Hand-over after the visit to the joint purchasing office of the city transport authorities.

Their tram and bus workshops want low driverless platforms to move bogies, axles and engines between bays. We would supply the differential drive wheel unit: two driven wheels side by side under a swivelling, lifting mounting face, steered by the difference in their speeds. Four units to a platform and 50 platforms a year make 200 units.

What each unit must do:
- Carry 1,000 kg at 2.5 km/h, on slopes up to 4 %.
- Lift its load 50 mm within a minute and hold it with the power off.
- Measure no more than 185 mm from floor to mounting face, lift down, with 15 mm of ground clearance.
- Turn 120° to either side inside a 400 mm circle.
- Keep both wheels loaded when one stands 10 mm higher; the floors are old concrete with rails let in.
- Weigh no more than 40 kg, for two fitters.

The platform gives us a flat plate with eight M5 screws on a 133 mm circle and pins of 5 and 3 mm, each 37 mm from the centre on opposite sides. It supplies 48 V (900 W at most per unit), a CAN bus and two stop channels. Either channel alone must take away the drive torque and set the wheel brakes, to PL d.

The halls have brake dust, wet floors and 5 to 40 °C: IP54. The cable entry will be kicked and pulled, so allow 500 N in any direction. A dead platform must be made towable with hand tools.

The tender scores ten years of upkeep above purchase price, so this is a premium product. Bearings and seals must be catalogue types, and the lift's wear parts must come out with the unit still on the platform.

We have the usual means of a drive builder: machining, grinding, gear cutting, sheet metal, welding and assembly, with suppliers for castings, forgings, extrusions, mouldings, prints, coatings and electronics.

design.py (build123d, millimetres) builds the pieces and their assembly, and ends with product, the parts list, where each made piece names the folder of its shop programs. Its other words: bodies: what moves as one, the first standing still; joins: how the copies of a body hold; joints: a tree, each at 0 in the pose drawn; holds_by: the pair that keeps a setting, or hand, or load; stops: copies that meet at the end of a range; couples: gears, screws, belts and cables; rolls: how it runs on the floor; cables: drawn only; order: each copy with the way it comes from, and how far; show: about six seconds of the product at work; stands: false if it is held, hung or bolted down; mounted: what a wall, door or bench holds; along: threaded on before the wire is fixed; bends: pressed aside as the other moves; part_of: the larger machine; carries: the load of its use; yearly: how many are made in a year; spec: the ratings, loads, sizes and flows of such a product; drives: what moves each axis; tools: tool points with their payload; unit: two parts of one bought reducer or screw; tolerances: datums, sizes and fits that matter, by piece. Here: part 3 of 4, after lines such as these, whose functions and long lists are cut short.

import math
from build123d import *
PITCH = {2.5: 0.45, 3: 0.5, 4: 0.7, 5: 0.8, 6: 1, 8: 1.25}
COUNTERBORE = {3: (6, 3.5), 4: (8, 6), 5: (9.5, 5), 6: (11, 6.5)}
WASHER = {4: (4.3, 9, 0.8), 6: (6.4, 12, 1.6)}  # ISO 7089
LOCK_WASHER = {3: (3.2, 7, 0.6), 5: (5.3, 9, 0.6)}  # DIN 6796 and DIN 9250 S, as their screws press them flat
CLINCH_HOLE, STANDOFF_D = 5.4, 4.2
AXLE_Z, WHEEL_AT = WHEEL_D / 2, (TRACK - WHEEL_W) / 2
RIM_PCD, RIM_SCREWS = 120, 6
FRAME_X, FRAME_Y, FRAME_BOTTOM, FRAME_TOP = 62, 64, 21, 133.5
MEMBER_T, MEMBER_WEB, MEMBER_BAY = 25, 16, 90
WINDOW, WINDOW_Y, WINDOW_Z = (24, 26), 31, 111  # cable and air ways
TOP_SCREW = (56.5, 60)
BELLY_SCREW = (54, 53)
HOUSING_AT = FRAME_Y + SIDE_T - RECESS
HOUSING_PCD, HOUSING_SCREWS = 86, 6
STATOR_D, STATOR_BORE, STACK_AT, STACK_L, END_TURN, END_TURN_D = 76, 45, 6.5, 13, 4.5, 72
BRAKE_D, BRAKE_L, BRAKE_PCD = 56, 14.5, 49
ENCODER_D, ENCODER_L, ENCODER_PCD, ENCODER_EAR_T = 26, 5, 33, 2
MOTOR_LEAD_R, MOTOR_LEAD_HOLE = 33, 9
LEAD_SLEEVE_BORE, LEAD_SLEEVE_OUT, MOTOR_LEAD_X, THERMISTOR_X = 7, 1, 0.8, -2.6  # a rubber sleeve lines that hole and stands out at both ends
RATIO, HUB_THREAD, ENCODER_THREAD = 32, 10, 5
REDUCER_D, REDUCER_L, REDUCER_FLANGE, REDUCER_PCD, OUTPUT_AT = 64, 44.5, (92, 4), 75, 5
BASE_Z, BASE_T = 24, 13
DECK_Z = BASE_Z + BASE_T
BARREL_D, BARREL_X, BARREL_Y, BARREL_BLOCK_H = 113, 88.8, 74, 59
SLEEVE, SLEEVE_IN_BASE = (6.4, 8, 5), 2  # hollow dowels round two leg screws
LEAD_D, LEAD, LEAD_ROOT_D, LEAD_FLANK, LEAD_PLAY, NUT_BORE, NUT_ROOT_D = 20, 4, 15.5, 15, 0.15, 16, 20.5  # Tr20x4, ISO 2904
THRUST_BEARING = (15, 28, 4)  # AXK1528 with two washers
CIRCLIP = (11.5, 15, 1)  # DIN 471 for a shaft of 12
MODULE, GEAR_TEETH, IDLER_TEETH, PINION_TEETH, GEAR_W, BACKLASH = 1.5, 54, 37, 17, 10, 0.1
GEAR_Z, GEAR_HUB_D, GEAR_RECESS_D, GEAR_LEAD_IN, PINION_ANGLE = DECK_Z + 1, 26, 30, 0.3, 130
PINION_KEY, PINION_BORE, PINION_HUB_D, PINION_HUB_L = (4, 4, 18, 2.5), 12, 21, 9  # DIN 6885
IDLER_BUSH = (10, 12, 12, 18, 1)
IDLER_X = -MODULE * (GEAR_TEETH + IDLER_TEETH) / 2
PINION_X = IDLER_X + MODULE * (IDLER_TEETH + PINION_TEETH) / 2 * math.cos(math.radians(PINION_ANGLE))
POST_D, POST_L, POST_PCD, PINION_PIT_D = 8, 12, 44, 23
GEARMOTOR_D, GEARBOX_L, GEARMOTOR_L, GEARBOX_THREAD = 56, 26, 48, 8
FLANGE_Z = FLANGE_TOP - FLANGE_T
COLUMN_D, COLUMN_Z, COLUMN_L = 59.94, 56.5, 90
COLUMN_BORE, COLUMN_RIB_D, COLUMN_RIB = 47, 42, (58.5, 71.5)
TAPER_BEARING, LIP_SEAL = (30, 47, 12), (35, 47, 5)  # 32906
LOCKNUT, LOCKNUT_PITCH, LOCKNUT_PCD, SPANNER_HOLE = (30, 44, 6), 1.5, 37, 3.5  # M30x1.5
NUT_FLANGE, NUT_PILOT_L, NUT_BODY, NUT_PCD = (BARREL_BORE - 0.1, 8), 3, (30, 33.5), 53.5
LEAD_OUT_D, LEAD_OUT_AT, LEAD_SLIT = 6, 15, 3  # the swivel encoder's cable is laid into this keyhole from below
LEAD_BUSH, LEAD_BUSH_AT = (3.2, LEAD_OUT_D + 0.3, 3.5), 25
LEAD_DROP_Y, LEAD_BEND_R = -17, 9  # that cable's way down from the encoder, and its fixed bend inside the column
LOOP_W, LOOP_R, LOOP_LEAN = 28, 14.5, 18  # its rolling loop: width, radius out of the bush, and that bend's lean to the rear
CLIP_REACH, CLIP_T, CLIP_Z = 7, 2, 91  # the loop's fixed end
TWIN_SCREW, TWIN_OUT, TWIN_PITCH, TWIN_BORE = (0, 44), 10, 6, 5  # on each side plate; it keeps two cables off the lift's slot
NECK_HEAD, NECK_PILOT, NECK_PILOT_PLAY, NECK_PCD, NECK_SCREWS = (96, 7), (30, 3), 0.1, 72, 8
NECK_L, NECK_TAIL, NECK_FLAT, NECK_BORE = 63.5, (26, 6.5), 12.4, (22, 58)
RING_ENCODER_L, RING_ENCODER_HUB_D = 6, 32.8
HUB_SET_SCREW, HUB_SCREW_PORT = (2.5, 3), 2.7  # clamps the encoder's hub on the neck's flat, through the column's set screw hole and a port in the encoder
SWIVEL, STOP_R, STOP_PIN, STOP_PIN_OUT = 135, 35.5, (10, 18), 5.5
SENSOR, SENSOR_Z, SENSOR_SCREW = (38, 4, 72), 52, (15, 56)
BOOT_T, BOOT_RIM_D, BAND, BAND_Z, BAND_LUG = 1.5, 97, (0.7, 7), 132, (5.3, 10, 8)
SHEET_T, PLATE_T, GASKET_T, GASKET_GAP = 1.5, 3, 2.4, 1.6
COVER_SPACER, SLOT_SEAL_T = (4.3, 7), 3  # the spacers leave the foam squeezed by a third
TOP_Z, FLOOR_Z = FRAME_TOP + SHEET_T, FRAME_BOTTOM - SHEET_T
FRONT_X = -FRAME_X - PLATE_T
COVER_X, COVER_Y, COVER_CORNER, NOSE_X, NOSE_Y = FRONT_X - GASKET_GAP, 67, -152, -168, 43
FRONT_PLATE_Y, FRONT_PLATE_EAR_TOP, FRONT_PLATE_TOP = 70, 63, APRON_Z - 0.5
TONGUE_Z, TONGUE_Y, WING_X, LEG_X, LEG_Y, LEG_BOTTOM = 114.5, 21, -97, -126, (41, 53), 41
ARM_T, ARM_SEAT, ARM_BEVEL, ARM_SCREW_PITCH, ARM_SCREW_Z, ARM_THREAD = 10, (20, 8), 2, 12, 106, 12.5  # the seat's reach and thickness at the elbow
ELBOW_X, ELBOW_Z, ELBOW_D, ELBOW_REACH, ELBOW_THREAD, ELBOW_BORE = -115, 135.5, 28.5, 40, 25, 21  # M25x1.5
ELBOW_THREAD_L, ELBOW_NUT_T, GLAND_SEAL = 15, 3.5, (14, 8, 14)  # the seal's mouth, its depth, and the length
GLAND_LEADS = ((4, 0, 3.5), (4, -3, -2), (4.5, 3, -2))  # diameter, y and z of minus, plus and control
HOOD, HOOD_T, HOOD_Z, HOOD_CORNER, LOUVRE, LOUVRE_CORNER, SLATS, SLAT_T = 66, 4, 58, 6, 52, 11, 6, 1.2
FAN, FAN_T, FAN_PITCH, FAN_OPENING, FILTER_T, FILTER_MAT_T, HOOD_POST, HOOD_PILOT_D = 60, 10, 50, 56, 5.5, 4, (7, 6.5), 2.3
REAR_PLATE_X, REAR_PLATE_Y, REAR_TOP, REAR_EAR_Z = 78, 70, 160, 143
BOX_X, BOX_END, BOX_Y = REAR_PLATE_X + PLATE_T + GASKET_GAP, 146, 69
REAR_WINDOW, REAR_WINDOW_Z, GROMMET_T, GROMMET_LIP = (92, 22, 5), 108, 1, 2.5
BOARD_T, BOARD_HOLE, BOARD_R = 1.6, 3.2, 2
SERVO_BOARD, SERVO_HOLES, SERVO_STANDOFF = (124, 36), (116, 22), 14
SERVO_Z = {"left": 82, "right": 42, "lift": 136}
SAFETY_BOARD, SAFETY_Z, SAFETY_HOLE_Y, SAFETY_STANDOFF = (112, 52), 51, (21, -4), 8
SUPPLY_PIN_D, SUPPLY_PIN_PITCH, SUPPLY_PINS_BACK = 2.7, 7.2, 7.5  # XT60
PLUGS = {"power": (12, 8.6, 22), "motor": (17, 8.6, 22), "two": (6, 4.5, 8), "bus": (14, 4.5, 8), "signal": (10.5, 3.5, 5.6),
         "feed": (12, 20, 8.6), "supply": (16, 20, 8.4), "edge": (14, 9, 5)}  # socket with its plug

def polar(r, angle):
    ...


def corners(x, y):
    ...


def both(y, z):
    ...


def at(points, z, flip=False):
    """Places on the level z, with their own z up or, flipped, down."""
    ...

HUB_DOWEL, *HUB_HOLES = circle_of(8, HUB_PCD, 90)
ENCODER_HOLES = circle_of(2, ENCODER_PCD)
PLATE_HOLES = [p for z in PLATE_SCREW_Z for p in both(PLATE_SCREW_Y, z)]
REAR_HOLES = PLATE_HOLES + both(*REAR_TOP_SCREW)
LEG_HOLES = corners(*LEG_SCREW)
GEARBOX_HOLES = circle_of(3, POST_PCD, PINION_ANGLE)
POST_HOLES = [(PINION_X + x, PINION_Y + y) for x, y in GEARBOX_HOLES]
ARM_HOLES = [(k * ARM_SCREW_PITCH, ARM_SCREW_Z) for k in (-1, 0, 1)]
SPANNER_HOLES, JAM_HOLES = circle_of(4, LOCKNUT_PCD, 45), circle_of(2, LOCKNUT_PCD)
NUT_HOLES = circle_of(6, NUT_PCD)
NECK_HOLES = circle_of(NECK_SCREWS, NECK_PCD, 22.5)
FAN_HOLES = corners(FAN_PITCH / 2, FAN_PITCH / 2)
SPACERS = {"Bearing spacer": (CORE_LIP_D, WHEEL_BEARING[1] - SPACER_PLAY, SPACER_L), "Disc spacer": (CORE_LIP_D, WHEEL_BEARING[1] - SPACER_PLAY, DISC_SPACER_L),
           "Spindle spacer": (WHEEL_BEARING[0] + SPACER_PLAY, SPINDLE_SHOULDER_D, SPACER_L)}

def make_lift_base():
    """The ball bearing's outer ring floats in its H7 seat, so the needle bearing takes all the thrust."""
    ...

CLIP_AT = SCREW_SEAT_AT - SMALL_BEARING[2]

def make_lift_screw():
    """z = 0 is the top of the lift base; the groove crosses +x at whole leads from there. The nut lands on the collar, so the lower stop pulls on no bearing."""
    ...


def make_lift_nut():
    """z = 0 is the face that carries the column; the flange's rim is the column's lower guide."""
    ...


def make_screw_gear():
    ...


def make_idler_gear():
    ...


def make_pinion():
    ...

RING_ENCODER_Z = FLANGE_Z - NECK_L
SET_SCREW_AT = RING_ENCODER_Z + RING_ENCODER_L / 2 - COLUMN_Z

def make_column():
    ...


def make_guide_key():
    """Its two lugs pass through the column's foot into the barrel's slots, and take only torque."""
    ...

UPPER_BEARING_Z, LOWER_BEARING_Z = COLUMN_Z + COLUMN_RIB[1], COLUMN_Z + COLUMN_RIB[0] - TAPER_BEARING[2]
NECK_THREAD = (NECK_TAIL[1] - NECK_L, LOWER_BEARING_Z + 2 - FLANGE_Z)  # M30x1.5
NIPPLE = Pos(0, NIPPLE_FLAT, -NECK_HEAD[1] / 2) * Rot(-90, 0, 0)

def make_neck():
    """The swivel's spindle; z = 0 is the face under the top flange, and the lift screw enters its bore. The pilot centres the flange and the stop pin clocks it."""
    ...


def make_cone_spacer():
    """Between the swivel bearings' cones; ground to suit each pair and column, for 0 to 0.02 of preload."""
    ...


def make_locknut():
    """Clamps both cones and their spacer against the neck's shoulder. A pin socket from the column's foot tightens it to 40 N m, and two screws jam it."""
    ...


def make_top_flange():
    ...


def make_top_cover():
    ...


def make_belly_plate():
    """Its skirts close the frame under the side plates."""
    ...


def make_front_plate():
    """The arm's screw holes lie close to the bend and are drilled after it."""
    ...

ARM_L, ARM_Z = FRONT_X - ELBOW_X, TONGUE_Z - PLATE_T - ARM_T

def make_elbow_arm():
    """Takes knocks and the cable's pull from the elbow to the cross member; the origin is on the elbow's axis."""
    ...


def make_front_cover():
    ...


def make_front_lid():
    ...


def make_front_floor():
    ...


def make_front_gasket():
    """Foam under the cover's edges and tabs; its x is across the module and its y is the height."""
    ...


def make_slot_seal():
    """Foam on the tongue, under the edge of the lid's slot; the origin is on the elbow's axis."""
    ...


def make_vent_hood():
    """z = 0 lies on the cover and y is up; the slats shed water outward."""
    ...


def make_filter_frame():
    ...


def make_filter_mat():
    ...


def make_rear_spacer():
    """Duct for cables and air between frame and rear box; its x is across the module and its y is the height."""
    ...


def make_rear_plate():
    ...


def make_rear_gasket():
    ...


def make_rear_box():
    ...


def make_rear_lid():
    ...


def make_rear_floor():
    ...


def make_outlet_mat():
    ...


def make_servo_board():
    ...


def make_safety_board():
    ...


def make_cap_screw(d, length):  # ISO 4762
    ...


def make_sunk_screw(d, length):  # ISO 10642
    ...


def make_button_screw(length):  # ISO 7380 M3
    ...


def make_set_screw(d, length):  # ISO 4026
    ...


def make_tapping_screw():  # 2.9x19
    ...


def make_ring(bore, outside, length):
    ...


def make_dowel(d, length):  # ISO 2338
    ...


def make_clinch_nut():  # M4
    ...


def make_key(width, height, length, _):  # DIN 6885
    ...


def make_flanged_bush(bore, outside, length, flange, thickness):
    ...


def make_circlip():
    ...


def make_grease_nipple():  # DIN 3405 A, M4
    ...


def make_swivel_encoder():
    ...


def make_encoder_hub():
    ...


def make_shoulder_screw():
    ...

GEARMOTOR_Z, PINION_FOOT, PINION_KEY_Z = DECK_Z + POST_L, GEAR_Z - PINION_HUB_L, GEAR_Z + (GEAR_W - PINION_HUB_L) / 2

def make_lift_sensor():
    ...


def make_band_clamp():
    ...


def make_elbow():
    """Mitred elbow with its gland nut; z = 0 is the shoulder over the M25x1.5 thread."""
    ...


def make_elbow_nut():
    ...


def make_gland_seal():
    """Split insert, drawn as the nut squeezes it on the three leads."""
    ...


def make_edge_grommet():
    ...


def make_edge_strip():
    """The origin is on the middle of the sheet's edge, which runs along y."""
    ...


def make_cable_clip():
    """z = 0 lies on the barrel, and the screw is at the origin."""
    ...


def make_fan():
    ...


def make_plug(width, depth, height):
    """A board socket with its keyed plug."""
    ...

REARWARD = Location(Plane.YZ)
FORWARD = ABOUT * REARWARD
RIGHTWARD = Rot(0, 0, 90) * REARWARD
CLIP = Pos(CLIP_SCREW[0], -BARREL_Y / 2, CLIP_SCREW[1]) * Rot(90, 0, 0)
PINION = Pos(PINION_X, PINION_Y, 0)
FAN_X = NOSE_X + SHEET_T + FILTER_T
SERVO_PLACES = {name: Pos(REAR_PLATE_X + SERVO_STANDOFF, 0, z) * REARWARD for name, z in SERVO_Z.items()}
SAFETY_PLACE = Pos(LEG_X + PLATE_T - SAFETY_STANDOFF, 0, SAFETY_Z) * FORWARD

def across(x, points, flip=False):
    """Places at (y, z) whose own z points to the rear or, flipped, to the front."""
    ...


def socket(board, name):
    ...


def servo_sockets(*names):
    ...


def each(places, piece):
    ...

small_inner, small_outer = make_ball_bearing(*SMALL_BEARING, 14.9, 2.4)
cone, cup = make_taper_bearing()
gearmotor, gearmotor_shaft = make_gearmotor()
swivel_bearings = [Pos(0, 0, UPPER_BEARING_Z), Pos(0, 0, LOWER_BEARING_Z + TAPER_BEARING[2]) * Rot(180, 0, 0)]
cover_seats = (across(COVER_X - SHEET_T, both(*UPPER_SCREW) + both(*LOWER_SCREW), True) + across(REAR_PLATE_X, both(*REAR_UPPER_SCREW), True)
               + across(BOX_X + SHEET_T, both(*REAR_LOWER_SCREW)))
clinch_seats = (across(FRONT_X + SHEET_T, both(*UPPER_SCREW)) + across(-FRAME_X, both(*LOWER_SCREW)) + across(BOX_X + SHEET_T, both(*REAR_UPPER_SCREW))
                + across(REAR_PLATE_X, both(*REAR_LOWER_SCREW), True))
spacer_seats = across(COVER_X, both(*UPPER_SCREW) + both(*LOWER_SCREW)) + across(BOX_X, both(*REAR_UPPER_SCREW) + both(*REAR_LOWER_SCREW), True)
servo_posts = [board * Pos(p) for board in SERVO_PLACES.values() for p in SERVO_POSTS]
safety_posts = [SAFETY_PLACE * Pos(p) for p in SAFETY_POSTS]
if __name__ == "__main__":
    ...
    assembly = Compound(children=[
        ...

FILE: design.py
        Pos(0, 0, BAND_Z) * make_band_clamp(),  # Band clamp-1
        Pos(0, 0, BASE_Z) * make_lift_base(),  # Lift base-1
        *each(at(LEG_HOLES[::2], DECK_Z - SLEEVE_IN_BASE), make_ring(SLEEVE[0], SLEEVE[1] - 0.02, SLEEVE[2])),  # Dowel sleeve
        *each(at(LEG_HOLES, BASE_Z + COUNTERBORE[6][1], True), make_cap_screw(6, 20)),  # Barrel screw
        Pos(0, 0, DECK_Z) * make_lift_screw(),  # Lift screw-1
        Pos(0, 0, DECK_Z + CLIP_AT) * small_inner,  # Screw bearing inner-1
        Pos(0, 0, DECK_Z + CLIP_AT) * small_outer,  # Screw bearing outer-1
        Pos(0, 0, DECK_Z) * make_ring(THRUST_BEARING[0] + 0.1, THRUST_BEARING[1], 1),  # Thrust washer-1
        Pos(0, 0, DECK_Z + 1) * make_ring(*THRUST_BEARING[:2], THRUST_BEARING[2] - 1),  # Thrust bearing-1
        *each([Pos(0, 0, DECK_Z + CLIP_AT - CIRCLIP[2]), PINION * Pos(0, 0, PINION_FOOT - CIRCLIP[2])], make_circlip()),  # Circlip
        Pos(0, 0, GEAR_Z) * make_screw_gear(),  # Screw gear-1
        Pos(IDLER_X, 0, GEAR_Z) * Rot(0, 0, 180 / IDLER_TEETH) * make_idler_gear(),  # Idler gear-1
        Pos(IDLER_X, 0, DECK_Z) * make_flanged_bush(*IDLER_BUSH),  # Idler bush-1
        Pos(IDLER_X, 0, DECK_Z) * make_shoulder_screw(),  # Idler screw-1
        PINION * Pos(0, 0, GEAR_Z) * make_pinion(),  # Pinion-1
        PINION * Pos(PINION_BORE / 2 - PINION_KEY[3], 0, PINION_KEY_Z) * REARWARD * make_key(*PINION_KEY),  # Pinion key-1
        PINION * Pos(0, 0, GEARMOTOR_Z) * gearmotor,  # Lift gearmotor-1
        PINION * Pos(0, 0, GEARMOTOR_Z) * gearmotor_shaft,  # Gearmotor shaft-1
        *each(at(POST_HOLES, DECK_Z), make_ring(4.3, POST_D, POST_L)),  # Motor post
        *each(at(POST_HOLES, BASE_Z + COUNTERBORE[4][1], True), make_cap_screw(4, 25)),  # Gearmotor screw
        Pos(0, BARREL_Y / 2, SENSOR_Z) * RIGHTWARD * make_lift_sensor(),  # Lift sensor-1
        *each([RIGHTWARD * p for p in at(both(*SENSOR_SCREW), BARREL_Y / 2 + SENSOR[1])], make_button_screw(8)),  # Sensor screw
        CLIP * make_cable_clip(),  # Cable clip-1
        CLIP * Pos(0, 0, CLIP_T) * make_button_screw(6),  # Clip screw-1
        Pos(0, 0, COLUMN_Z) * make_column(),  # Column-1
        Pos(0, -LEAD_BUSH_AT, COLUMN_Z + LEAD_OUT_AT) * Rot(90, 0, 0) * make_ring(*LEAD_BUSH),  # Cable bush-1
        Pos(0, 0, COLUMN_Z) * make_lift_nut(),  # Lift nut-1
        *each(at(NUT_HOLES, COLUMN_Z - NUT_FLANGE[1] + COUNTERBORE[3][1], True), make_cap_screw(3, 10)),  # Nut screw
        Pos(0, 0, COLUMN_Z + NUT_PILOT_L) * make_guide_key(),  # Guide key-1
        Pos(0, -STOP_R, FLANGE_Z - NECK_HEAD[1] - STOP_PIN_OUT) * make_dowel(*STOP_PIN),  # Stop pin-1
        *each(swivel_bearings, cone),  # Swivel bearing cone
        *each(swivel_bearings, cup),  # Swivel bearing cup
        Pos(0, 0, COLUMN_Z + COLUMN_RIB[0]) * make_cone_spacer(),  # Cone spacer-1
        Pos(0, 0, COLUMN_Z + COLUMN_L - LIP_SEAL[2]) * make_ring(*LIP_SEAL),  # Lip seal-1
        Pos(0, 0, LOWER_BEARING_Z - LOCKNUT[2]) * make_locknut(),  # Locknut-1
        *each(at(JAM_HOLES, LOWER_BEARING_Z - 5, True), make_set_screw(3, 5)),  # Jam screw
        Pos(0, 0, RING_ENCODER_Z) * make_swivel_encoder(),  # Swivel encoder-1
        Pos(0, 0, RING_ENCODER_Z) * make_encoder_hub(),  # Swivel encoder hub-1
        Pos(0, NECK_FLAT + HUB_SET_SCREW[1], COLUMN_Z + SET_SCREW_AT) * RIGHTWARD * make_set_screw(*HUB_SET_SCREW),  # Encoder hub screw-1
        Pos(0, COLUMN_BORE / 2 + 5.95, COLUMN_Z + SET_SCREW_AT) * RIGHTWARD * make_set_screw(4, 6),  # Set screw-1
        Pos(0, 0, FLANGE_Z) * make_neck(),  # Neck-1
        Pos(0, 0, FLANGE_Z) * NIPPLE * make_grease_nipple(),  # Grease nipple-1
        Pos(0, 0, FLANGE_Z) * make_top_flange(),  # Top flange-1
        *each(at(NECK_HOLES, FLANGE_Z - NECK_HEAD[1], True), make_sunk_screw(5, 12)),  # Flange screw
        Pos(0, 0, 0) * make_top_cover(),  # Top cover-1
        *each(at(corners(*TOP_SCREW), TOP_Z), make_ring(*LOCK_WASHER[3])),  # Top washer
        *each(at(corners(*TOP_SCREW), TOP_Z + LOCK_WASHER[3][2]), make_cap_screw(3, 8)),  # Top screw
        Pos(0, 0, FLOOR_Z) * make_belly_plate(),  # Belly plate-1

        *each(at(corners(*BELLY_SCREW), FLOOR_Z, True), make_ring(*LOCK_WASHER[3])),  # Belly washer
        *each(at(corners(*BELLY_SCREW), FLOOR_Z - LOCK_WASHER[3][2], True), make_button_screw(8)),  # Belly screw
        Pos(0, 0, 0) * make_front_plate(),  # Front plate-1
        *each(at([(FRONT_X + PLATE_T / 2, y) for y in (-WINDOW_Y, WINDOW_Y)], FRONT_PLATE_TOP), make_edge_strip()),  # Edge strip
        *each(across(FRONT_X, PLATE_HOLES, True), make_ring(*LOCK_WASHER[5])),  # Front plate washer
        *each(across(FRONT_X - LOCK_WASHER[5][2], PLATE_HOLES, True), make_cap_screw(5, 12)),  # Front plate screw
        Pos(ELBOW_X, 0, ARM_Z) * make_elbow_arm(),  # Elbow arm-1
        *each(across(MEMBER_WEB - FRAME_X, ARM_HOLES), make_cap_screw(5, 30)),  # Arm screw
        Pos(ELBOW_X, 0, TONGUE_Z) * make_elbow(),  # Elbow gland-1
        Pos(ELBOW_X - ELBOW_REACH + 0.5, 0, ELBOW_Z) * REARWARD * make_gland_seal(),  # Gland seal-1
        Pos(ELBOW_X, 0, TONGUE_Z - PLATE_T - ARM_SEAT[1] - ELBOW_NUT_T) * make_elbow_nut(),  # Elbow nut-1
        Pos(FRONT_X, 0, 0) * FORWARD * make_front_gasket(),  # Front gasket-1
        Pos(ELBOW_X, 0, TONGUE_Z) * make_slot_seal(),  # Slot seal-1
        Pos(0, 0, 0) * make_front_cover(),  # Front cover-1
        Pos(0, 0, 0) * make_front_lid(),  # Front lid-1
        Pos(0, 0, FLOOR_Z) * make_front_floor(),  # Front floor-1
        Pos(NOSE_X, 0, HOOD_Z) * FORWARD * make_vent_hood(),  # Vent hood-1
        Pos(NOSE_X + SHEET_T, 0, HOOD_Z) * REARWARD * make_filter_frame(),  # Filter frame-1
        Pos(NOSE_X + SHEET_T, 0, HOOD_Z) * REARWARD * make_filter_mat(),  # Filter mat-1
        Pos(FAN_X, 0, HOOD_Z) * REARWARD * make_fan(),  # Fan-1
        *each(across(FAN_X + FAN_T, [(y, z + HOOD_Z) for y, z in FAN_HOLES]), make_tapping_screw()),  # Fan screw
        Pos(FRAME_X, 0, 0) * REARWARD * make_rear_spacer(),  # Rear spacer-1
        Pos(REAR_PLATE_X, 0, 0) * REARWARD * make_rear_plate(),  # Rear plate-1
        *each(across(REAR_PLATE_X + PLATE_T, REAR_HOLES), make_cap_screw(5, 30)),  # Rear plate screw
        Pos(REAR_PLATE_X + PLATE_T, 0, 0) * REARWARD * make_rear_gasket(),  # Rear gasket-1
        Pos(0, 0, 0) * make_rear_box(),  # Rear box-1
        Pos(0, 0, 0) * make_rear_lid(),  # Rear lid-1
        Pos(0, 0, FLOOR_Z) * make_rear_floor(),  # Rear floor-1
        Pos((BOX_X + BOX_END) / 2, 0, FRAME_BOTTOM) * make_outlet_mat(),  # Outlet mat-1
        Pos(REAR_PLATE_X, 0, REAR_WINDOW_Z) * REARWARD * make_edge_grommet(),  # Edge grommet-1
        *each(spacer_seats, make_ring(*COVER_SPACER, GASKET_GAP)),  # Cover spacer
        *each(clinch_seats, make_clinch_nut()),  # Clinch nut
        *each(cover_seats, make_ring(*WASHER[4])),  # Cover washer
        *each([p * Pos(0, 0, WASHER[4][2]) for p in cover_seats[:2]], make_cap_screw(4, 8)),  # Lid screw
        *each([p * Pos(0, 0, WASHER[4][2]) for p in cover_seats[2:]], make_cap_screw(4, 10)),  # Cover screw
        *each(SERVO_PLACES.values(), make_servo_board()),  # Servo board
        SAFETY_PLACE * make_safety_board(),  # Safety board-1
        *each([p * Pos(0, 0, -SERVO_STANDOFF) for p in servo_posts], make_ring(3, STANDOFF_D, SERVO_STANDOFF)),  # Servo standoff
        *each([p * Pos(0, 0, -SAFETY_STANDOFF) for p in safety_posts], make_ring(3, STANDOFF_D, SAFETY_STANDOFF)),  # Safety standoff
        *each([p * Pos(0, 0, BOARD_T) for p in servo_posts + safety_posts], make_button_screw(6)),  # Board screw
        *each(servo_sockets("power"), make_plug(*PLUGS["power"])),  # Power plug
        *each(servo_sockets("motor"), make_plug(*PLUGS["motor"])),  # Motor plug
        *each(servo_sockets("brake") + [socket("safety", "fan")], make_plug(*PLUGS["two"])),  # Small plug
        *each(servo_sockets("encoder", "sensor"), make_plug(*PLUGS["signal"])),  # Signal plug
        *each(servo_sockets("bus in", "bus out"), make_plug(*PLUGS["bus"])),  # Bus plug
        *each([socket("safety", name) for name in SERVO_Z], make_plug(*PLUGS["feed"])),  # Feed plug
        socket("safety", "supply") * make_plug(*PLUGS["supply"]),  # Supply plug-1
        *each([socket("safety", name) for name in ("control", "bus")], make_plug(*PLUGS["edge"])),  # Control plug
    ])


# ---------------------------------------------------------------- the product
def copies(name, count, group=1):
    """The names of the group-th run of so many copies."""
    return [f"{name}-{count * (group - 1) + k + 1}" for k in range(count)]


def numbered(n, *names):
    return [f"{name}-{n}" for name in names]


def put(names, way=None, travel=30, **more):
    return {"put": [names] if isinstance(names, str) else names, **({"from": way, "travel": travel} if way else {}), **more}


def group(name, steps, way=None, travel=30, **more):
    return [{"group": name, "steps": steps}, put("@" + name, way, travel, **more)]


def threads(size, points, z0, z1, male=False, pitch=None):
    return [{"male": male, "d": size, "pitch": pitch or PITCH[size], "from": [x, y, z0], "to": [x, y, z1]} for x, y in points]


def unit(name, material, finish, grams=None, **more):
    return {"bought": name, "material": material, "finish": finish, **({"grams": grams} if grams else {}), **more}


UP, DOWN, FRONT, REAR, RIGHT, LEFTWARD = [0, 0, 1], [0, 0, -1], [-1, 0, 0], [1, 0, 0], [0, 1, 0], [0, -1, 0]
SIDES = {1: ("left", -1), 2: ("right", 1)}
BLACK, GREY, CENTRE = "#1f2021 paint", "#77787b zinc flake steel", [(0, 0)]
# 42CrMo4 is bought quenched and tempered.
MADE = {
    "Cross member": ("structural steel S355", "blackened steel"), "Side plate": ("structural steel S355", GREY),
    "Motor housing": ("aluminium 6061-T6", "#55565a anodised aluminium"), "Rotor shaft": ("stainless steel 303", "stainless steel"),
    "Wheel core": ("ductile iron", "zinc steel"), "Tread": ("TPU", "#28415f rubber"), **{name: ("structural steel S355", "blackened steel") for name in SPACERS},
    "Face disc": ("stainless steel 303", "#858585 brushed stainless steel"), "Rocking pin": ("alloy steel 42CrMo4", "blackened steel"),
    "Barrel": ("ductile iron", "blackened steel"), "Boot": ("rubber NBR", "black rubber"), "Lift base": ("structural steel S355", "blackened steel"),
    "Lift screw": ("steel C45", "steel"), "Lift nut": ("phosphor bronze", "bronze"), "Screw gear": ("alloy steel 42CrMo4", "steel"),
    "Idler gear": ("alloy steel 42CrMo4", "steel"), "Pinion": ("alloy steel 42CrMo4", "steel"), "Column": ("alloy steel 42CrMo4", "#45484d chrome"),
    "Guide key": ("alloy steel 42CrMo4", "blackened steel"), "Neck": ("alloy steel 42CrMo4", "blackened steel"), "Top flange": ("structural steel S355", GREY),
    "Locknut": ("steel C45", "blackened steel"), "Elbow arm": ("structural steel S355", "blackened steel"),
    "Top cover": ("steel DC01", BLACK), "Belly plate": ("steel DC01", BLACK), "Front plate": ("mild steel S235", BLACK),
    "Front cover": ("steel DC01", BLACK), "Front lid": ("steel DC01", BLACK), "Front floor": ("steel DC01", BLACK),
    "Front gasket": ("foam", "black foam"), "Vent hood": ("PA12", "#262728 plastic"), "Filter frame": ("PA12", "black plastic"),
    "Filter mat": ("foam", "black foam"), "Outlet mat": ("foam", "black foam"), "Slot seal": ("foam", "black foam"), "Rear spacer": ("mild steel S235", BLACK),
    "Rear plate": ("aluminium 5052-H32", BLACK), "Rear gasket": ("foam", "black foam"), "Rear box": ("steel DC01", BLACK),
    "Rear lid": ("steel DC01", BLACK), "Rear floor": ("steel DC01", BLACK), "Servo board": ("FR4", "green"), "Safety board": ("FR4", "green"),
    "Cone spacer": ("structural steel S355", "blackened steel")}
STANDARD = {
    "Frame dowel": "ISO2338 5x12", "Frame washer": "ISO7089 M6", "Frame bolt": "ISO4017 M6x20", "Housing screw": "ISO10642 M5x16",
    "Rotor bearing inner": "BEARING 6801", "Rotor bearing outer": "BEARING 6801", "Screw bearing inner": "BEARING 6801", "Screw bearing outer": "BEARING 6801",
    "Encoder magnet": "MAGNET 6x3", "Brake screw": "ISO4762 M3x20", "Encoder screw": "ISO4762 M2.5x6", "Reducer screw": "ISO10642 M4x12",
    "Clip screw": "ISO7380 M3x6", "Pin screw": "ISO4762 M4x10", "Barrel screw": "ISO4762 M6x20", "Twin clip screw": "ISO7380 M3x6", "Arm screw": "ISO4762 M5x30",
    "Gearmotor screw": "ISO4762 M4x25", "Sensor screw": "ISO7380 M3x8", "Nut screw": "ISO4762 M3x10", "Jam screw": "ISO4026 M3x5",
    "Set screw": "ISO4026 M4x6", "Encoder hub screw": "ISO4026 M2.5x3", "Flange screw": "ISO10642 M5x12",
    "Top screw": "ISO4762 M3x8", "Belly screw": "ISO7380 M3x8", "Front plate screw": "ISO4762 M5x12",
    "Fan screw": "TAPPING 2.9x19", "Rear plate screw": "ISO4762 M5x30", "Clinch nut": "CLINCH M4", "Cover washer": "ISO7089 M4", "Lid screw": "ISO4762 M4x8",
    "Cover screw": "ISO4762 M4x10", "Servo standoff": "STANDOFF M3x14", "Safety standoff": "STANDOFF M3x8", "Board screw": "ISO7380 M3x6"}
MOTOR = "frameless brushless servo motor 76 x 22, 48 V 400 W, 1.2 N m, with winding thermistor"
REDUCER = "two-stage planetary hub reducer, size 64, ratio 32, 37 N m, sealed floating output flange ISO 9409-1-31.5"
BRAKE = "spring-applied brake 56 x 14.5, 48 V 7 W, 1.3 N m"
GEARMOTOR = "flat brushless planetary gear motor 56 x 48, 48 V 80 W, 10 N m at 60 rpm, 25 N m peak, with Hall sensors"
RING_ENCODER = "hollow-shaft absolute encoder 47 x 26 x 6, 17 bit, 3.3 V"
ELBOW = "elbow cable gland M25x1.5, nickel-plated brass"
THRUST = "needle thrust bearing AXK1528 with two washers AS1528"
BOUGHT = {
    "Stator": unit(MOTOR, "steel", "copper", 370), "Rotor": unit(MOTOR, "steel", "dark steel", 90),
    "Reducer housing": unit(REDUCER, "steel", "steel", 720), "Reducer input": unit(REDUCER, "steel", "steel", 50),
    "Reducer output": unit(REDUCER, "steel", "steel", 420, threads=threads(5, HUB_HOLES, OUTPUT_AT, OUTPUT_AT - HUB_THREAD)),
    "Brake": unit(BRAKE, "steel", "zinc steel", 200, threads=threads(2.5, ENCODER_HOLES, -BRAKE_L, ENCODER_THREAD - BRAKE_L)),
    "Brake disc": unit(BRAKE, "steel", "dark steel", 25),
    "Wheel encoder": unit("magnetic encoder module, 4096 pulses a turn, 3.3 V", "plastic", "black plastic", 8),
    "Wheel bearing inner": unit("ball bearing 61817-2RS, 85 x 110 x 13", "steel", "steel", 110),
    "Wheel bearing outer": unit("ball bearing 61817-2RS, 85 x 110 x 13", "steel", "steel", 160),
    **{name: unit("low-head socket screw DIN 7984 M5x12", "steel", "zinc steel", threads=threads(5, CENTRE, 0, -12, True)) for name in ("Rim screw", "Hub screw")},
    "Stop pin": unit("hardened dowel pin DIN 6325 10x18", "steel", "steel"),
    "Wave washer": unit("bearing preload wave washer 20.8 x 17 x 0.3, three waves, 1.2 free", "spring steel", "blackened steel", 0.3, flexible=True),
    **{name: unit("conical spring lock washer DIN 6796 M3", "spring steel", "zinc steel") for name in ("Top washer", "Belly washer")},
    "Front plate washer": unit("ribbed lock washer DIN 9250 S M5", "spring steel", "blackened steel"),
    "Cover spacer": unit("spacer ring 7 x 4.3 x 1.6", "steel", "blackened steel"),
    "Edge strip": unit("self-adhesive edge grommet strip for 3 mm sheet, 18 long", "rubber EPDM", "black rubber"),
    "Lead sleeve": unit("rubber cable grommet sleeve 9 x 7 x 8.5", "rubber NBR", "black rubber"),
    "Cable bush": unit("rubber cable grommet 6 x 3.2 x 3.5", "rubber NBR", "black rubber"),
    "Cable clip": unit("screw-on cable clip for 3 mm", "PA6", "black plastic"), "Edge grommet": unit("edge grommet strip for 3 mm sheet", "rubber EPDM", "black rubber"),
    "Hub dowel": unit("dowel pin ISO 8735 5x14", "steel", "steel"),
    "Input key": unit("parallel key DIN 6885 A 3x3x12", "steel", "steel"), "Pinion key": unit("parallel key DIN 6885 A 4x4x18", "steel", "steel"),
    "Twin clip": unit("screw-on stand-off clip for two cables to 5 mm", "PA6", "black plastic"),
    "Grease nipple": unit("funnel grease nipple DIN 3405 A M4", "steel", "zinc steel", threads=threads(4, CENTRE, 0, -4, True)),
    "Guide bush": unit("plain bush 60 x 65 x 12, PTFE on bronze", "bronze", "bronze"),
    "Rocking bush": unit("flanged plain bush 20 x 23 x 11.5, PTFE on bronze", "bronze", "bronze"),
    "Idler bush": unit("flanged plain bush 10 x 12 x 12, PTFE on bronze", "bronze", "bronze"),
    "Idler screw": unit("shoulder screw 10 x 12, M8", "steel", "blackened steel", threads=threads(8, CENTRE, 0, 1 - BASE_T, True)),
    "Band clamp": unit("worm-drive hose clip 60-80, band 7", "stainless steel", "#505256 steel"),
    "Dowel sleeve": unit("hollow dowel 8 x 6.4 x 5", "steel", "steel"), "Motor post": unit("spacer sleeve 8 x 4.3 x 12", "steel", "zinc steel"),
    "Thrust washer": unit(THRUST, "steel", "steel"), "Thrust bearing": unit(THRUST, "steel", "steel"),
    "Circlip": unit("circlip DIN 471 12x1", "spring steel", "blackened steel", flexible=True),
    "Lift gearmotor": unit(GEARMOTOR, "aluminium", "aluminium", 620, threads=threads(4, GEARBOX_HOLES, 0, GEARBOX_THREAD)),
    "Gearmotor shaft": unit(GEARMOTOR, "steel", "steel", 40),
    "Lift sensor": unit("inductive linear position sensor, 50 mm, 3.3 V", "plastic", "blue plastic", 15),
    "Swivel bearing cone": unit("taper roller bearing 32906, 30 x 47 x 12", "steel", "steel", 48),
    "Swivel bearing cup": unit("taper roller bearing 32906, 30 x 47 x 12", "steel", "steel", 26),
    "Lip seal": unit("radial shaft seal 35 x 47 x 5", "rubber NBR", "black rubber"),
    "Swivel encoder": unit(RING_ENCODER, "aluminium", "blue anodised aluminium", 18),
    "Swivel encoder hub": unit(RING_ENCODER, "aluminium", "aluminium", 7, threads=[
        {"male": False, "d": HUB_SET_SCREW[0], "pitch": PITCH[HUB_SET_SCREW[0]], "from": [0, RING_ENCODER_HUB_D / 2, RING_ENCODER_L / 2], "to": [0, NECK_FLAT, RING_ENCODER_L / 2]}]),
    "Elbow gland": unit(ELBOW, "brass", "nickel", threads=threads(ELBOW_THREAD, CENTRE, 0, -ELBOW_THREAD_L, True, 1.5)),
    "Gland seal": unit(ELBOW, "rubber NBR", "black rubber"),
    "Elbow nut": unit("gland locknut M25x1.5", "brass", "nickel", threads=threads(ELBOW_THREAD, CENTRE, 0, ELBOW_NUT_T, pitch=1.5)),
    "Fan": unit("fan 60 x 60 x 10, 24 V 2 W", "plastic", "black plastic", 28),
    "Power plug": unit("header and keyed plug MSTB 5.08, 16 A, 2 poles, upright", "plastic", "green plastic", 5),
    "Motor plug": unit("header and keyed plug MSTB 5.08, 16 A, 3 poles, upright", "plastic", "green plastic", 7),
    "Feed plug": unit("header and keyed plug MSTB 5.08, 16 A, 2 poles, angled", "plastic", "green plastic", 5),
    "Supply plug": unit("header and keyed plug XT60, angled", "plastic", "yellow plastic", 8),
    "Small plug": unit("header and keyed plug JST PH, 2 poles, upright", "plastic", "white plastic", 0.3),
    "Signal plug": unit("header and keyed plug JST ZH, 6 poles, upright", "plastic", "white plastic", 0.3),
    "Bus plug": unit("header and keyed plug JST PH, 6 poles, upright", "plastic", "white plastic", 0.7),
    "Control plug": unit("header and keyed plug JST PH, 6 poles, angled", "plastic", "white plastic", 0.7)}
PIECES = {**{name: {"folder": name.lower().replace(" ", "_"), "material": material, "finish": finish} for name, (material, finish) in MADE.items()},
          **{name: {"bought": size} for name, size in STANDARD.items()}, **BOUGHT}
for name in ("Top screw", "Lid screw", "Cover screw"):
    PIECES[name]["finish"] = "zinc steel"
for name in ("Frame bolt", "Frame washer", "Servo standoff"):
    PIECES[name]["finish"] = "blackened steel"
PIECES["Neck"]["threads"] = threads(LOCKNUT[0], CENTRE, *NECK_THREAD, True, LOCKNUT_PITCH)
PIECES["Locknut"]["threads"] = threads(LOCKNUT[0], CENTRE, 0, LOCKNUT[2], pitch=LOCKNUT_PITCH)


def servo_plugs(n):
    return numbered(n, "Power plug", "Motor plug", "Small plug") + copies("Signal plug", 2, n) + copies("Bus plug", 2, n)


SAFETY_PLUGS = ["Supply plug-1", "Small plug-4", *copies("Feed plug", 3), *copies("Control plug", 2)]


def drive_steps(n):
    side, sign = SIDES[n]
    out, inward = [0, sign, 0], [0, -sign, 0]
    rotor = [put(f"Rotor shaft-{n}"), put(f"Rotor-{n}", inward, 45), put(f"Encoder magnet-{n}", inward),
             put(numbered(n, "Rotor bearing inner", "Rotor bearing outer"), out), put(numbered(n + 2, "Rotor bearing inner", "Rotor bearing outer"), inward),
             put(f"Input key-{n}", [-sign, 0, 0])]
    drive = [put(f"Motor housing-{n}"), put(f"Stator-{n}", inward), put(f"Wave washer-{n}", inward, 40), *group(f"{side} rotor", rotor, inward, 60),
             put(f"Side plate-{n}", inward), put(copies("Housing screw", HOUSING_SCREWS, n), inward), put(f"Lead sleeve-{n}", inward),
             put(numbered(n, "Brake", "Brake disc"), inward), put(copies("Brake screw", 3, n), inward),
             put(f"Wheel encoder-{n}", inward), put(copies("Encoder screw", 2, n), inward), put(f"Twin clip-{n}", inward), put(f"Twin clip screw-{n}", inward)]
    return [put(copies("Frame dowel", 2, n), out), *group(f"{side} drive", drive, out, 50), put(copies("Frame washer", 8, n), out, 90), put(copies("Frame bolt", 8, n), out, 110)]


def wheel_steps(n):
    side, sign = SIDES[n]
    out, bearing = [0, sign, 0], ("Wheel bearing inner", "Wheel bearing outer")
    wheel = [put(f"Wheel core-{n}"), put(f"Tread-{n}", out, 60), put(numbered(n, *bearing), out, 50), put(numbered(n, "Bearing spacer", "Spindle spacer"), out, 40),
             put(numbered(n + 2, *bearing), out), put(f"Disc spacer-{n}", out)]
    return [*group(f"{side} wheel", wheel, out, 60), put(numbered(n, "Reducer housing", "Reducer output", "Reducer input"), out, 60), put(copies("Reducer screw", 8, n), out),
            *group(f"{side} disc", [put(f"Face disc-{n}"), put(f"Hub dowel-{n}", out)], out), put(copies("Rim screw", RIM_SCREWS, n), out), put(copies("Hub screw", 7, n), out)]


BARREL_STEPS = [
    put("Barrel-1"), put("Guide bush-1", UP), put("Rocking bush-1", FRONT), put("Rocking bush-2", REAR), put("Boot-1", UP), put("Band clamp-1", UP),
    put("Cable clip-1", LEFTWARD), put("Clip screw-1", LEFTWARD), put("Lift sensor-1", RIGHT), put(copies("Sensor screw", 2), RIGHT)]
BULKHEAD_STEPS = [
    put("Front plate-1"), put(copies("Clinch nut", 2, 2), REAR), put(copies("Safety standoff", 4), REAR, 15), put(copies("Edge strip", 2), UP), put("Elbow arm-1", DOWN),
    put("Cross member-1", REAR), put(copies("Front plate washer", 4), FRONT), put(copies("Front plate screw", 4), FRONT), put(copies("Arm screw", 3), REAR, 40),
    put(["Elbow gland-1", "Gland seal-1"], UP), put("Elbow nut-1", DOWN)]
COLUMN_STEPS = [
    put("Column-1"), put(["Swivel bearing cone-1", "Swivel bearing cup-1"], UP), put("Lip seal-1", UP),
    *group("flange", [put("Neck-1"), put("Stop pin-1", UP), put("Top flange-1", UP), put(copies("Flange screw", NECK_SCREWS), DOWN),
                      put("Grease nipple-1", RIGHT, 45)], UP, 75),
    put("Cone spacer-1", DOWN, 75), put(["Swivel bearing cone-2", "Swivel bearing cup-2"], DOWN, 65), put("Locknut-1", DOWN, 55), put(copies("Jam screw", 2), DOWN, 55),
    put(["Swivel encoder-1", "Swivel encoder hub-1"], DOWN, 45), put("Encoder hub screw-1", RIGHT), put("Set screw-1", RIGHT)]
BASE_STEPS = [
    put("Lift base-1"), put(copies("Dowel sleeve", 2), UP),
    *group("idler", [put("Idler gear-1"), put("Idler bush-1", DOWN)], UP), put("Idler screw-1", UP), put(copies("Motor post", 3), UP),
    *group("gearmotor", [put(["Lift gearmotor-1", "Gearmotor shaft-1"]), put("Pinion key-1", REAR), put("Pinion-1", DOWN), put("Circlip-2", DOWN)], UP),
    put(copies("Gearmotor screw", 3), DOWN, 40)]
# The lift's wear parts go in from below, with the module on its back, and come out that way with only the belly plate and the front cover off.
LIFT_STEPS = [
    put("Cable bush-1", path=[[0, 8, 0], [0, 0, -45]]), put("Guide key-1", DOWN, 45), put("Lift nut-1", DOWN, 60), put(copies("Nut screw", 6), DOWN),
    put("Lift screw-1", DOWN, 112, lead=LEAD, at=[0, 0, 0]), put("Screw gear-1", DOWN), put(["Thrust washer-1", "Thrust bearing-1"], DOWN),
    *group("lift base", BASE_STEPS, DOWN, 85), put(copies("Barrel screw", 4), DOWN), put(["Screw bearing inner-1", "Screw bearing outer-1"], DOWN), put("Circlip-1", DOWN)]
FRONT_COVER_STEPS = [
    put("Front cover-1"), put("Front floor-1", DOWN), put("Front lid-1", UP), put("Vent hood-1", FRONT), put("Filter mat-1", REAR, 110),
    put("Filter frame-1", REAR, 110), put("Fan-1", REAR, 110), put(copies("Fan screw", 4), REAR, 110)]
# The front gasket is stretched over the tongue, and the edge grommet is pressed on along its edge
ORDER = [
    *group("barrel", BARREL_STEPS), put("Cross member-2", REAR), put("Rocking pin-2", REAR), put(copies("Pin screw", 4, 2), REAR),
    *group("bulkhead", BULKHEAD_STEPS, FRONT), put("Rocking pin-1", FRONT), put(copies("Pin screw", 4), FRONT), *drive_steps(1), *drive_steps(2),
    *group("top cover", [put("Top cover-1"), put(copies("Clinch nut", 2), REAR)], UP, 55), put(copies("Top washer", 4), UP), put(copies("Top screw", 4), UP),
    *group("column", COLUMN_STEPS, UP, 100), *LIFT_STEPS, put("Belly plate-1", DOWN), put(copies("Belly washer", 4), DOWN), put(copies("Belly screw", 4), DOWN),
    put("Rear spacer-1", REAR), *group("rear plate", [put("Rear plate-1"), put(copies("Clinch nut", 2, 4) + copies("Servo standoff", 12), FRONT),
                                                      put("Edge grommet-1", in_place="threaded")], REAR),
    put(copies("Rear plate screw", 6), REAR, 40),
    *[step for n in (1, 2, 3) for step in group(f"servo board {n}", [put(f"Servo board-{n}"), put(servo_plugs(n), REAR)], REAR)], put(copies("Board screw", 12), REAR),
    *group("safety board", [put("Safety board-1"), put(SAFETY_PLUGS, FRONT)], FRONT, 40), put(copies("Board screw", 4, 4), FRONT),
    put("Rear gasket-1", REAR, 40), put(copies("Cover spacer", 4, 2), REAR),
    *group("rear box", [put("Rear box-1"), put("Rear floor-1", DOWN), put("Rear lid-1", UP), put(copies("Clinch nut", 2, 3), REAR), put("Outlet mat-1", FRONT, 60)], REAR, 40),
    put(copies("Cover washer", 2, 3), FRONT, 12), put(copies("Cover screw", 2, 2), FRONT, 12), put(copies("Cover washer", 2, 4), REAR), put(copies("Cover screw", 2, 3), REAR),
    put("Front gasket-1", in_place="threaded"), put(copies("Cover spacer", 4), FRONT), put("Slot seal-1", FRONT, 80), *group("front cover", FRONT_COVER_STEPS, FRONT, 100),
    put(copies("Cover washer", 4), FRONT), put(copies("Lid screw", 2) + copies("Cover screw", 2), FRONT), *wheel_steps(1), *wheel_steps(2)]


# For each socket of a servo board: y and z of its cable in the rear windows, and x of the crest in the rear box
REAR_WAYS = {
    "left": {"power": (-33, 115, 140), "sensor": (-21, 113, 129), "motor": (-40, 108, 140), "brake": (-40, 104, 126), "encoder": (-32, 102, 122)},
    "right": {"power": (-24, 110, 134), "bus in": (37, 106, 120), "motor": (40, 109, 135), "brake": (40, 102, 137), "encoder": (28, 105, 142)},
    "lift": {"power": (26, 115, 134), "motor": (36, 113, 142), "encoder": (22, 115, 129), "sensor": (23, 107, 132)}}


def via(x, y, z, way=REAR, body="frame"):
    return [body, [round(v, 1) for v in (x, y, z)], [round(v, 2) for v in Vector(*way).normalized()]]


def cable(d, colour, *points):
    return {"d": d, "finish": f"{colour} rubber", "through": list(points)}


def servo_mouth(board, name):
    kind = {"brake": "two", "encoder": "signal", "sensor": "signal", "bus in": "bus", "bus out": "bus"}.get(name, name)
    return (socket(board, name) * Pos(0, 0, PLUGS[kind][2])).position


def safety_mouth(name, offset=0):
    _, depth, height = PLUGS["feed" if name in SERVO_Z else "supply" if name == "supply" else "edge"]
    return (socket("safety", name) * Pos(offset, depth / 2, height / 2)).position


def arch(start, end, crest):
    """From start, rearward, over a crest in the rear box and forward into the plug at end."""
    run = Vector(0, end.Y - start.Y, end.Z - start.Z)
    r, way = min(run.length / 2, 18), run.normalized()
    tops = [start + way * r, end - way * r][:1 + (run.length > 2 * r + 4)]
    return [via(crest - r, start.Y, start.Z), *[via(crest, p.Y, p.Z, way) for p in tops], via(crest - r, end.Y, end.Z, FRONT), via(*end, FRONT)]


def to_servo(board, name):
    y, z, crest = REAR_WAYS[board][name]
    return [via(FRAME_X - MEMBER_WEB / 2, y, z), *arch(Vector(0, y, z), servo_mouth(board, name), crest)]


def past_barrel(y, z, beside_y, beside_z):
    """Through a front window at (y, z) and along the barrel."""
    return [via(MEMBER_WEB / 2 - FRAME_X, y, z), via(-10, beside_y, beside_z), via(10, beside_y, beside_z)]


def through_clip(y, z, tier):
    """Through a front window at (y, z) and that side's twin clip, in its upper (1) or lower (-1) hole."""
    return past_barrel(y, z, math.copysign(FRAME_Y - TWIN_OUT, y), AXLE_Z + TWIN_SCREW[1] + tier * TWIN_PITCH / 2)


def from_gearmotor(dx, y, z):
    return [via(PINION_X + dx, y, GEARMOTOR_Z + GEARMOTOR_L, UP, "cradle"), via(PINION_X + dx + z - GEARMOTOR_Z - GEARMOTOR_L, y, z)]


def from_safety(name, y, z):
    return [via(*safety_mouth(name), UP), via(ELBOW_X + 6, y, z)]


def from_swivel_encoder():
    """Down inside the column, out through the bush, and in a rolling loop up through the clip on the barrel."""
    z, mouth = COLUMN_Z + LEAD_OUT_AT, -LEAD_BUSH_AT - LEAD_BUSH[2]
    cos, sin = polar(1, LOOP_LEAN)
    y, r = mouth - LOOP_R, (LOOP_W - LOOP_R * sin) / (1 + cos)
    centre_z = z - LOOP_R * cos + r * sin
    return [*[via(0, LEAD_DROP_Y, level, DOWN, "column") for level in (RING_ENCODER_Z, z + LEAD_BEND_R)],
            *[via(0, out, z, LEFTWARD, "column") for out in (LEAD_DROP_Y - LEAD_BEND_R, mouth)],
            via(LOOP_R * sin, y, z - LOOP_R * cos, (sin, 0, -cos), "column"), via(LOOP_W - r, y, centre_z - r, REAR, "column"), via(LOOP_W, y, centre_z, UP, "cradle"),
            *[via(LOOP_W, -BARREL_Y / 2 - 3, CLIP_Z + dz, UP, "cradle") for dz in (-4, 4)]]


def from_vehicle(d, y, z, drop_x, mouth):
    """From the gland, round the elbow and in an S down to the safety board."""
    r, foot = 3 * d, Vector(ELBOW_X + drop_x, y, TONGUE_Z - ELBOW_THREAD_L + 4)
    chord = (mouth - foot).normalized()
    return [via(ELBOW_X - ELBOW_REACH + GLAND_SEAL[1], y, ELBOW_Z + z), via(foot.X - r, y, ELBOW_Z + z), via(foot.X, y, ELBOW_Z + z - r, DOWN),
            via(*foot, DOWN), via(*(foot + mouth) / 2, Vector(UP) - chord * 2 * chord.Z), via(*mouth, DOWN)]


# Supply rails:
#   48 V, 22 A rated, from the vehicle's battery, main contactor and precharge through the elbow: XT60 plug, 30 A fuse, then a fuse (15, 15 and 5 A)
#     and a feed cable to each servo board. If the battery can't take the braking current, the safety board's chopper burns up to 1.2 kW at 60 V.
#   24 V, 0.5 A, from the safety board's converter: fan (fan leads), the vehicle's stop contacts and, along the bus cable with the CAN pair, the servo boards' logic.
#   3.3 V, 0.2 A, from a converter on each servo board: controller, encoders and sensors. 12 V, 15 mA, from stop channel A: gate drivers.
# The vehicle's stop circuit ramps the drives down and opens channels A and B, which run through the control and bus cables to every servo board,
# each in its own screen on the 24 V supply's minus.
# Each alone takes the torque off all three motors and closes the brakes, whatever the controllers do: A feeds the gate drivers and B enables them,
# and each holds one of the brake's two switches. The controllers read both channels and report one that stays on.
# Left and right servo board: motor cable to the stator, brake cable to the brake, encoder cable to the wheel encoder, where the thermistor's lead joins it.
# Lift servo board: motor cable and Hall cable to the gearmotor, sensor cable to the lift sensor. The left board's sensor cable reaches the swivel encoder.
# The vehicle ends the CAN bus at one end and the lift servo board, by its solder jumper, at the other.
CABLES = [
    # These three run on to the vehicle in a slack loop; they are cut off at the gland
    *[cable(d, "black", *from_vehicle(d, y, z, drop_x, mouth)) for (d, y, z), drop_x, mouth in zip(
        GLAND_LEADS, (-1, -6, -5), (safety_mouth("supply", -SUPPLY_PIN_PITCH / 2), safety_mouth("supply", SUPPLY_PIN_PITCH / 2), safety_mouth("control")))],
    cable(5, "red", *from_safety("left", -37, 104), *through_clip(-32, 111.5, 1), *to_servo("left", "power")),
    cable(5, "red", *from_safety("right", -28, 104), *through_clip(-29, 106.5, -1), *to_servo("right", "power")),
    cable(4, "red", *from_safety("lift", 28, 107), *through_clip(25.5, 111.5, 1), *to_servo("lift", "power")),
    cable(3.5, "purple", *from_safety("bus", 30, 102.5), *past_barrel(28, 107.5, 45, 108), *to_servo("right", "bus in")),
    *[cable(3.5, "purple", via(*servo_mouth(a, "bus out")), *arch(servo_mouth(a, "bus out"), servo_mouth(b, "bus in"), crest))
      for a, b, crest in (("left", "lift", 123), ("right", "left", 135))],
    *[lead for side, s in SIDES.values() for lead in (
        cable(5, "orange", *[via(MOTOR_LEAD_X, s * y, AXLE_Z + MOTOR_LEAD_R, (0, -s, 0)) for y in (HOUSING_AT + STACK_AT - END_TURN, FRAME_Y - LEAD_SLEEVE_OUT)],
              via(14, s * 47.5, AXLE_Z + MOTOR_LEAD_R, (1, -0.3 * s, 0)), *to_servo(side, "motor")),
        cable(1.5, "white", *[via(THERMISTOR_X, s * y, AXLE_Z + MOTOR_LEAD_R, (0, -s, 0)) for y in (HOUSING_AT + STACK_AT - END_TURN, 55)],
              via(THERMISTOR_X, s * 47, 105, DOWN), via(THERMISTOR_X, s * 47, AXLE_Z + ENCODER_D / 2 - 0.4, DOWN)),
        cable(2.5, "black", via(10, s * (FRAME_Y - BRAKE_L), 103, (1, -s, 0.3)), *to_servo(side, "brake")),
        cable(3, "green", via(9, s * (FRAME_Y - BRAKE_L - ENCODER_L / 2), AXLE_Z + 9, (1, 0, 1)),
              *[via(LOOP_W, -44, CLIP_Z + 8, (1, 0.3, 0))] * (side == "left"), *to_servo(side, "encoder")))],
    cable(4, "orange", *from_gearmotor(-5, 37, 111), *through_clip(34, 111, -1), *to_servo("lift", "motor")),
    cable(3, "green", *from_gearmotor(3, 46, 110), *past_barrel(36, 105, 47, 119), *to_servo("lift", "encoder")),
    cable(3, "grey", via(SENSOR[0] / 2, BARREL_Y / 2 + SENSOR[1] / 2, 108, REAR, "cradle"), *to_servo("lift", "sensor")),
    # The swivel encoder's cable hangs in a rolling loop between barrel and left brake; its bight rises half the stroke, but is drawn on the column
    cable(3, "grey", *from_swivel_encoder(), via(LOOP_W + 6, -28, WINDOW_Z, (1, 1, 0.3)), *to_servo("left", "sensor")),
    # The fan's leads have a loop, so that the cover comes off before they are unplugged.
    *[cable(1.3, colour, via(FAN_X + FAN_T / 2 + pin, FAN / 2, HOOD_Z - 15, RIGHT), via(pin - 154, 37, HOOD_Z, UP), via(pin - 148, 37, 90, UP), via(pin - 147, 46, 99, RIGHT),
            via(pin - 146, 55, 90, DOWN), via(pin - 148, 50, 45, DOWN), via(*(socket("safety", "fan") * Pos(pin, 0, PLUGS["two"][2])).position))
      for pin, colour in ((-1, "red"), (1, "black"))]]

product = {
    "name": "AGV differential drive and steering module, 1 t",
    "yearly": 200,
    "pieces": PIECES,
    "bodies": {
        "frame": ["Cross member-1", "Cross member-2"],
        **{f"{side} wheel": numbered(n, "Tread", "Wheel core", "Bearing spacer", "Disc spacer", "Face disc", "Hub dowel", "Reducer output", "Wheel bearing outer")
           + [f"Wheel bearing outer-{n + 2}", *copies("Rim screw", RIM_SCREWS, n), *copies("Hub screw", 7, n)] for n, (side, _) in SIDES.items()},
        **{f"{side} rotor": numbered(n, "Rotor shaft", "Rotor", "Input key", "Encoder magnet", "Brake disc", "Reducer input", "Rotor bearing inner")
           + [f"Rotor bearing inner-{n + 2}"] for n, (side, _) in SIDES.items()},
        "cradle": [*numbered(1, "Barrel", "Guide bush", "Boot", "Band clamp", "Lift base", "Screw bearing outer", "Thrust washer", "Idler screw", "Lift gearmotor", "Lift sensor"),
                   *copies("Rocking bush", 2), *copies("Dowel sleeve", 2), *copies("Barrel screw", 4), *copies("Motor post", 3), *copies("Gearmotor screw", 3),
                   *copies("Sensor screw", 2), "Cable clip-1", "Clip screw-1"],
        "lift screw": numbered(1, "Lift screw", "Screw gear", "Screw bearing inner", "Thrust bearing", "Circlip"),
        "idler": ["Idler gear-1", "Idler bush-1"],
        "pinion": ["Pinion-1", "Pinion key-1", "Gearmotor shaft-1", "Circlip-2"],
        "column": [*numbered(1, "Column", "Lift nut", "Guide key", "Lip seal", "Swivel encoder", "Set screw", "Cable bush"),
                   *copies("Nut screw", 6), *copies("Swivel bearing cup", 2)],
        "flange": [*numbered(1, "Top flange", "Neck", "Cone spacer", "Locknut", "Swivel encoder hub", "Encoder hub screw", "Stop pin", "Grease nipple"),
                   *copies("Flange screw", NECK_SCREWS), *copies("Jam screw", 2), *copies("Swivel bearing cone", 2)]},
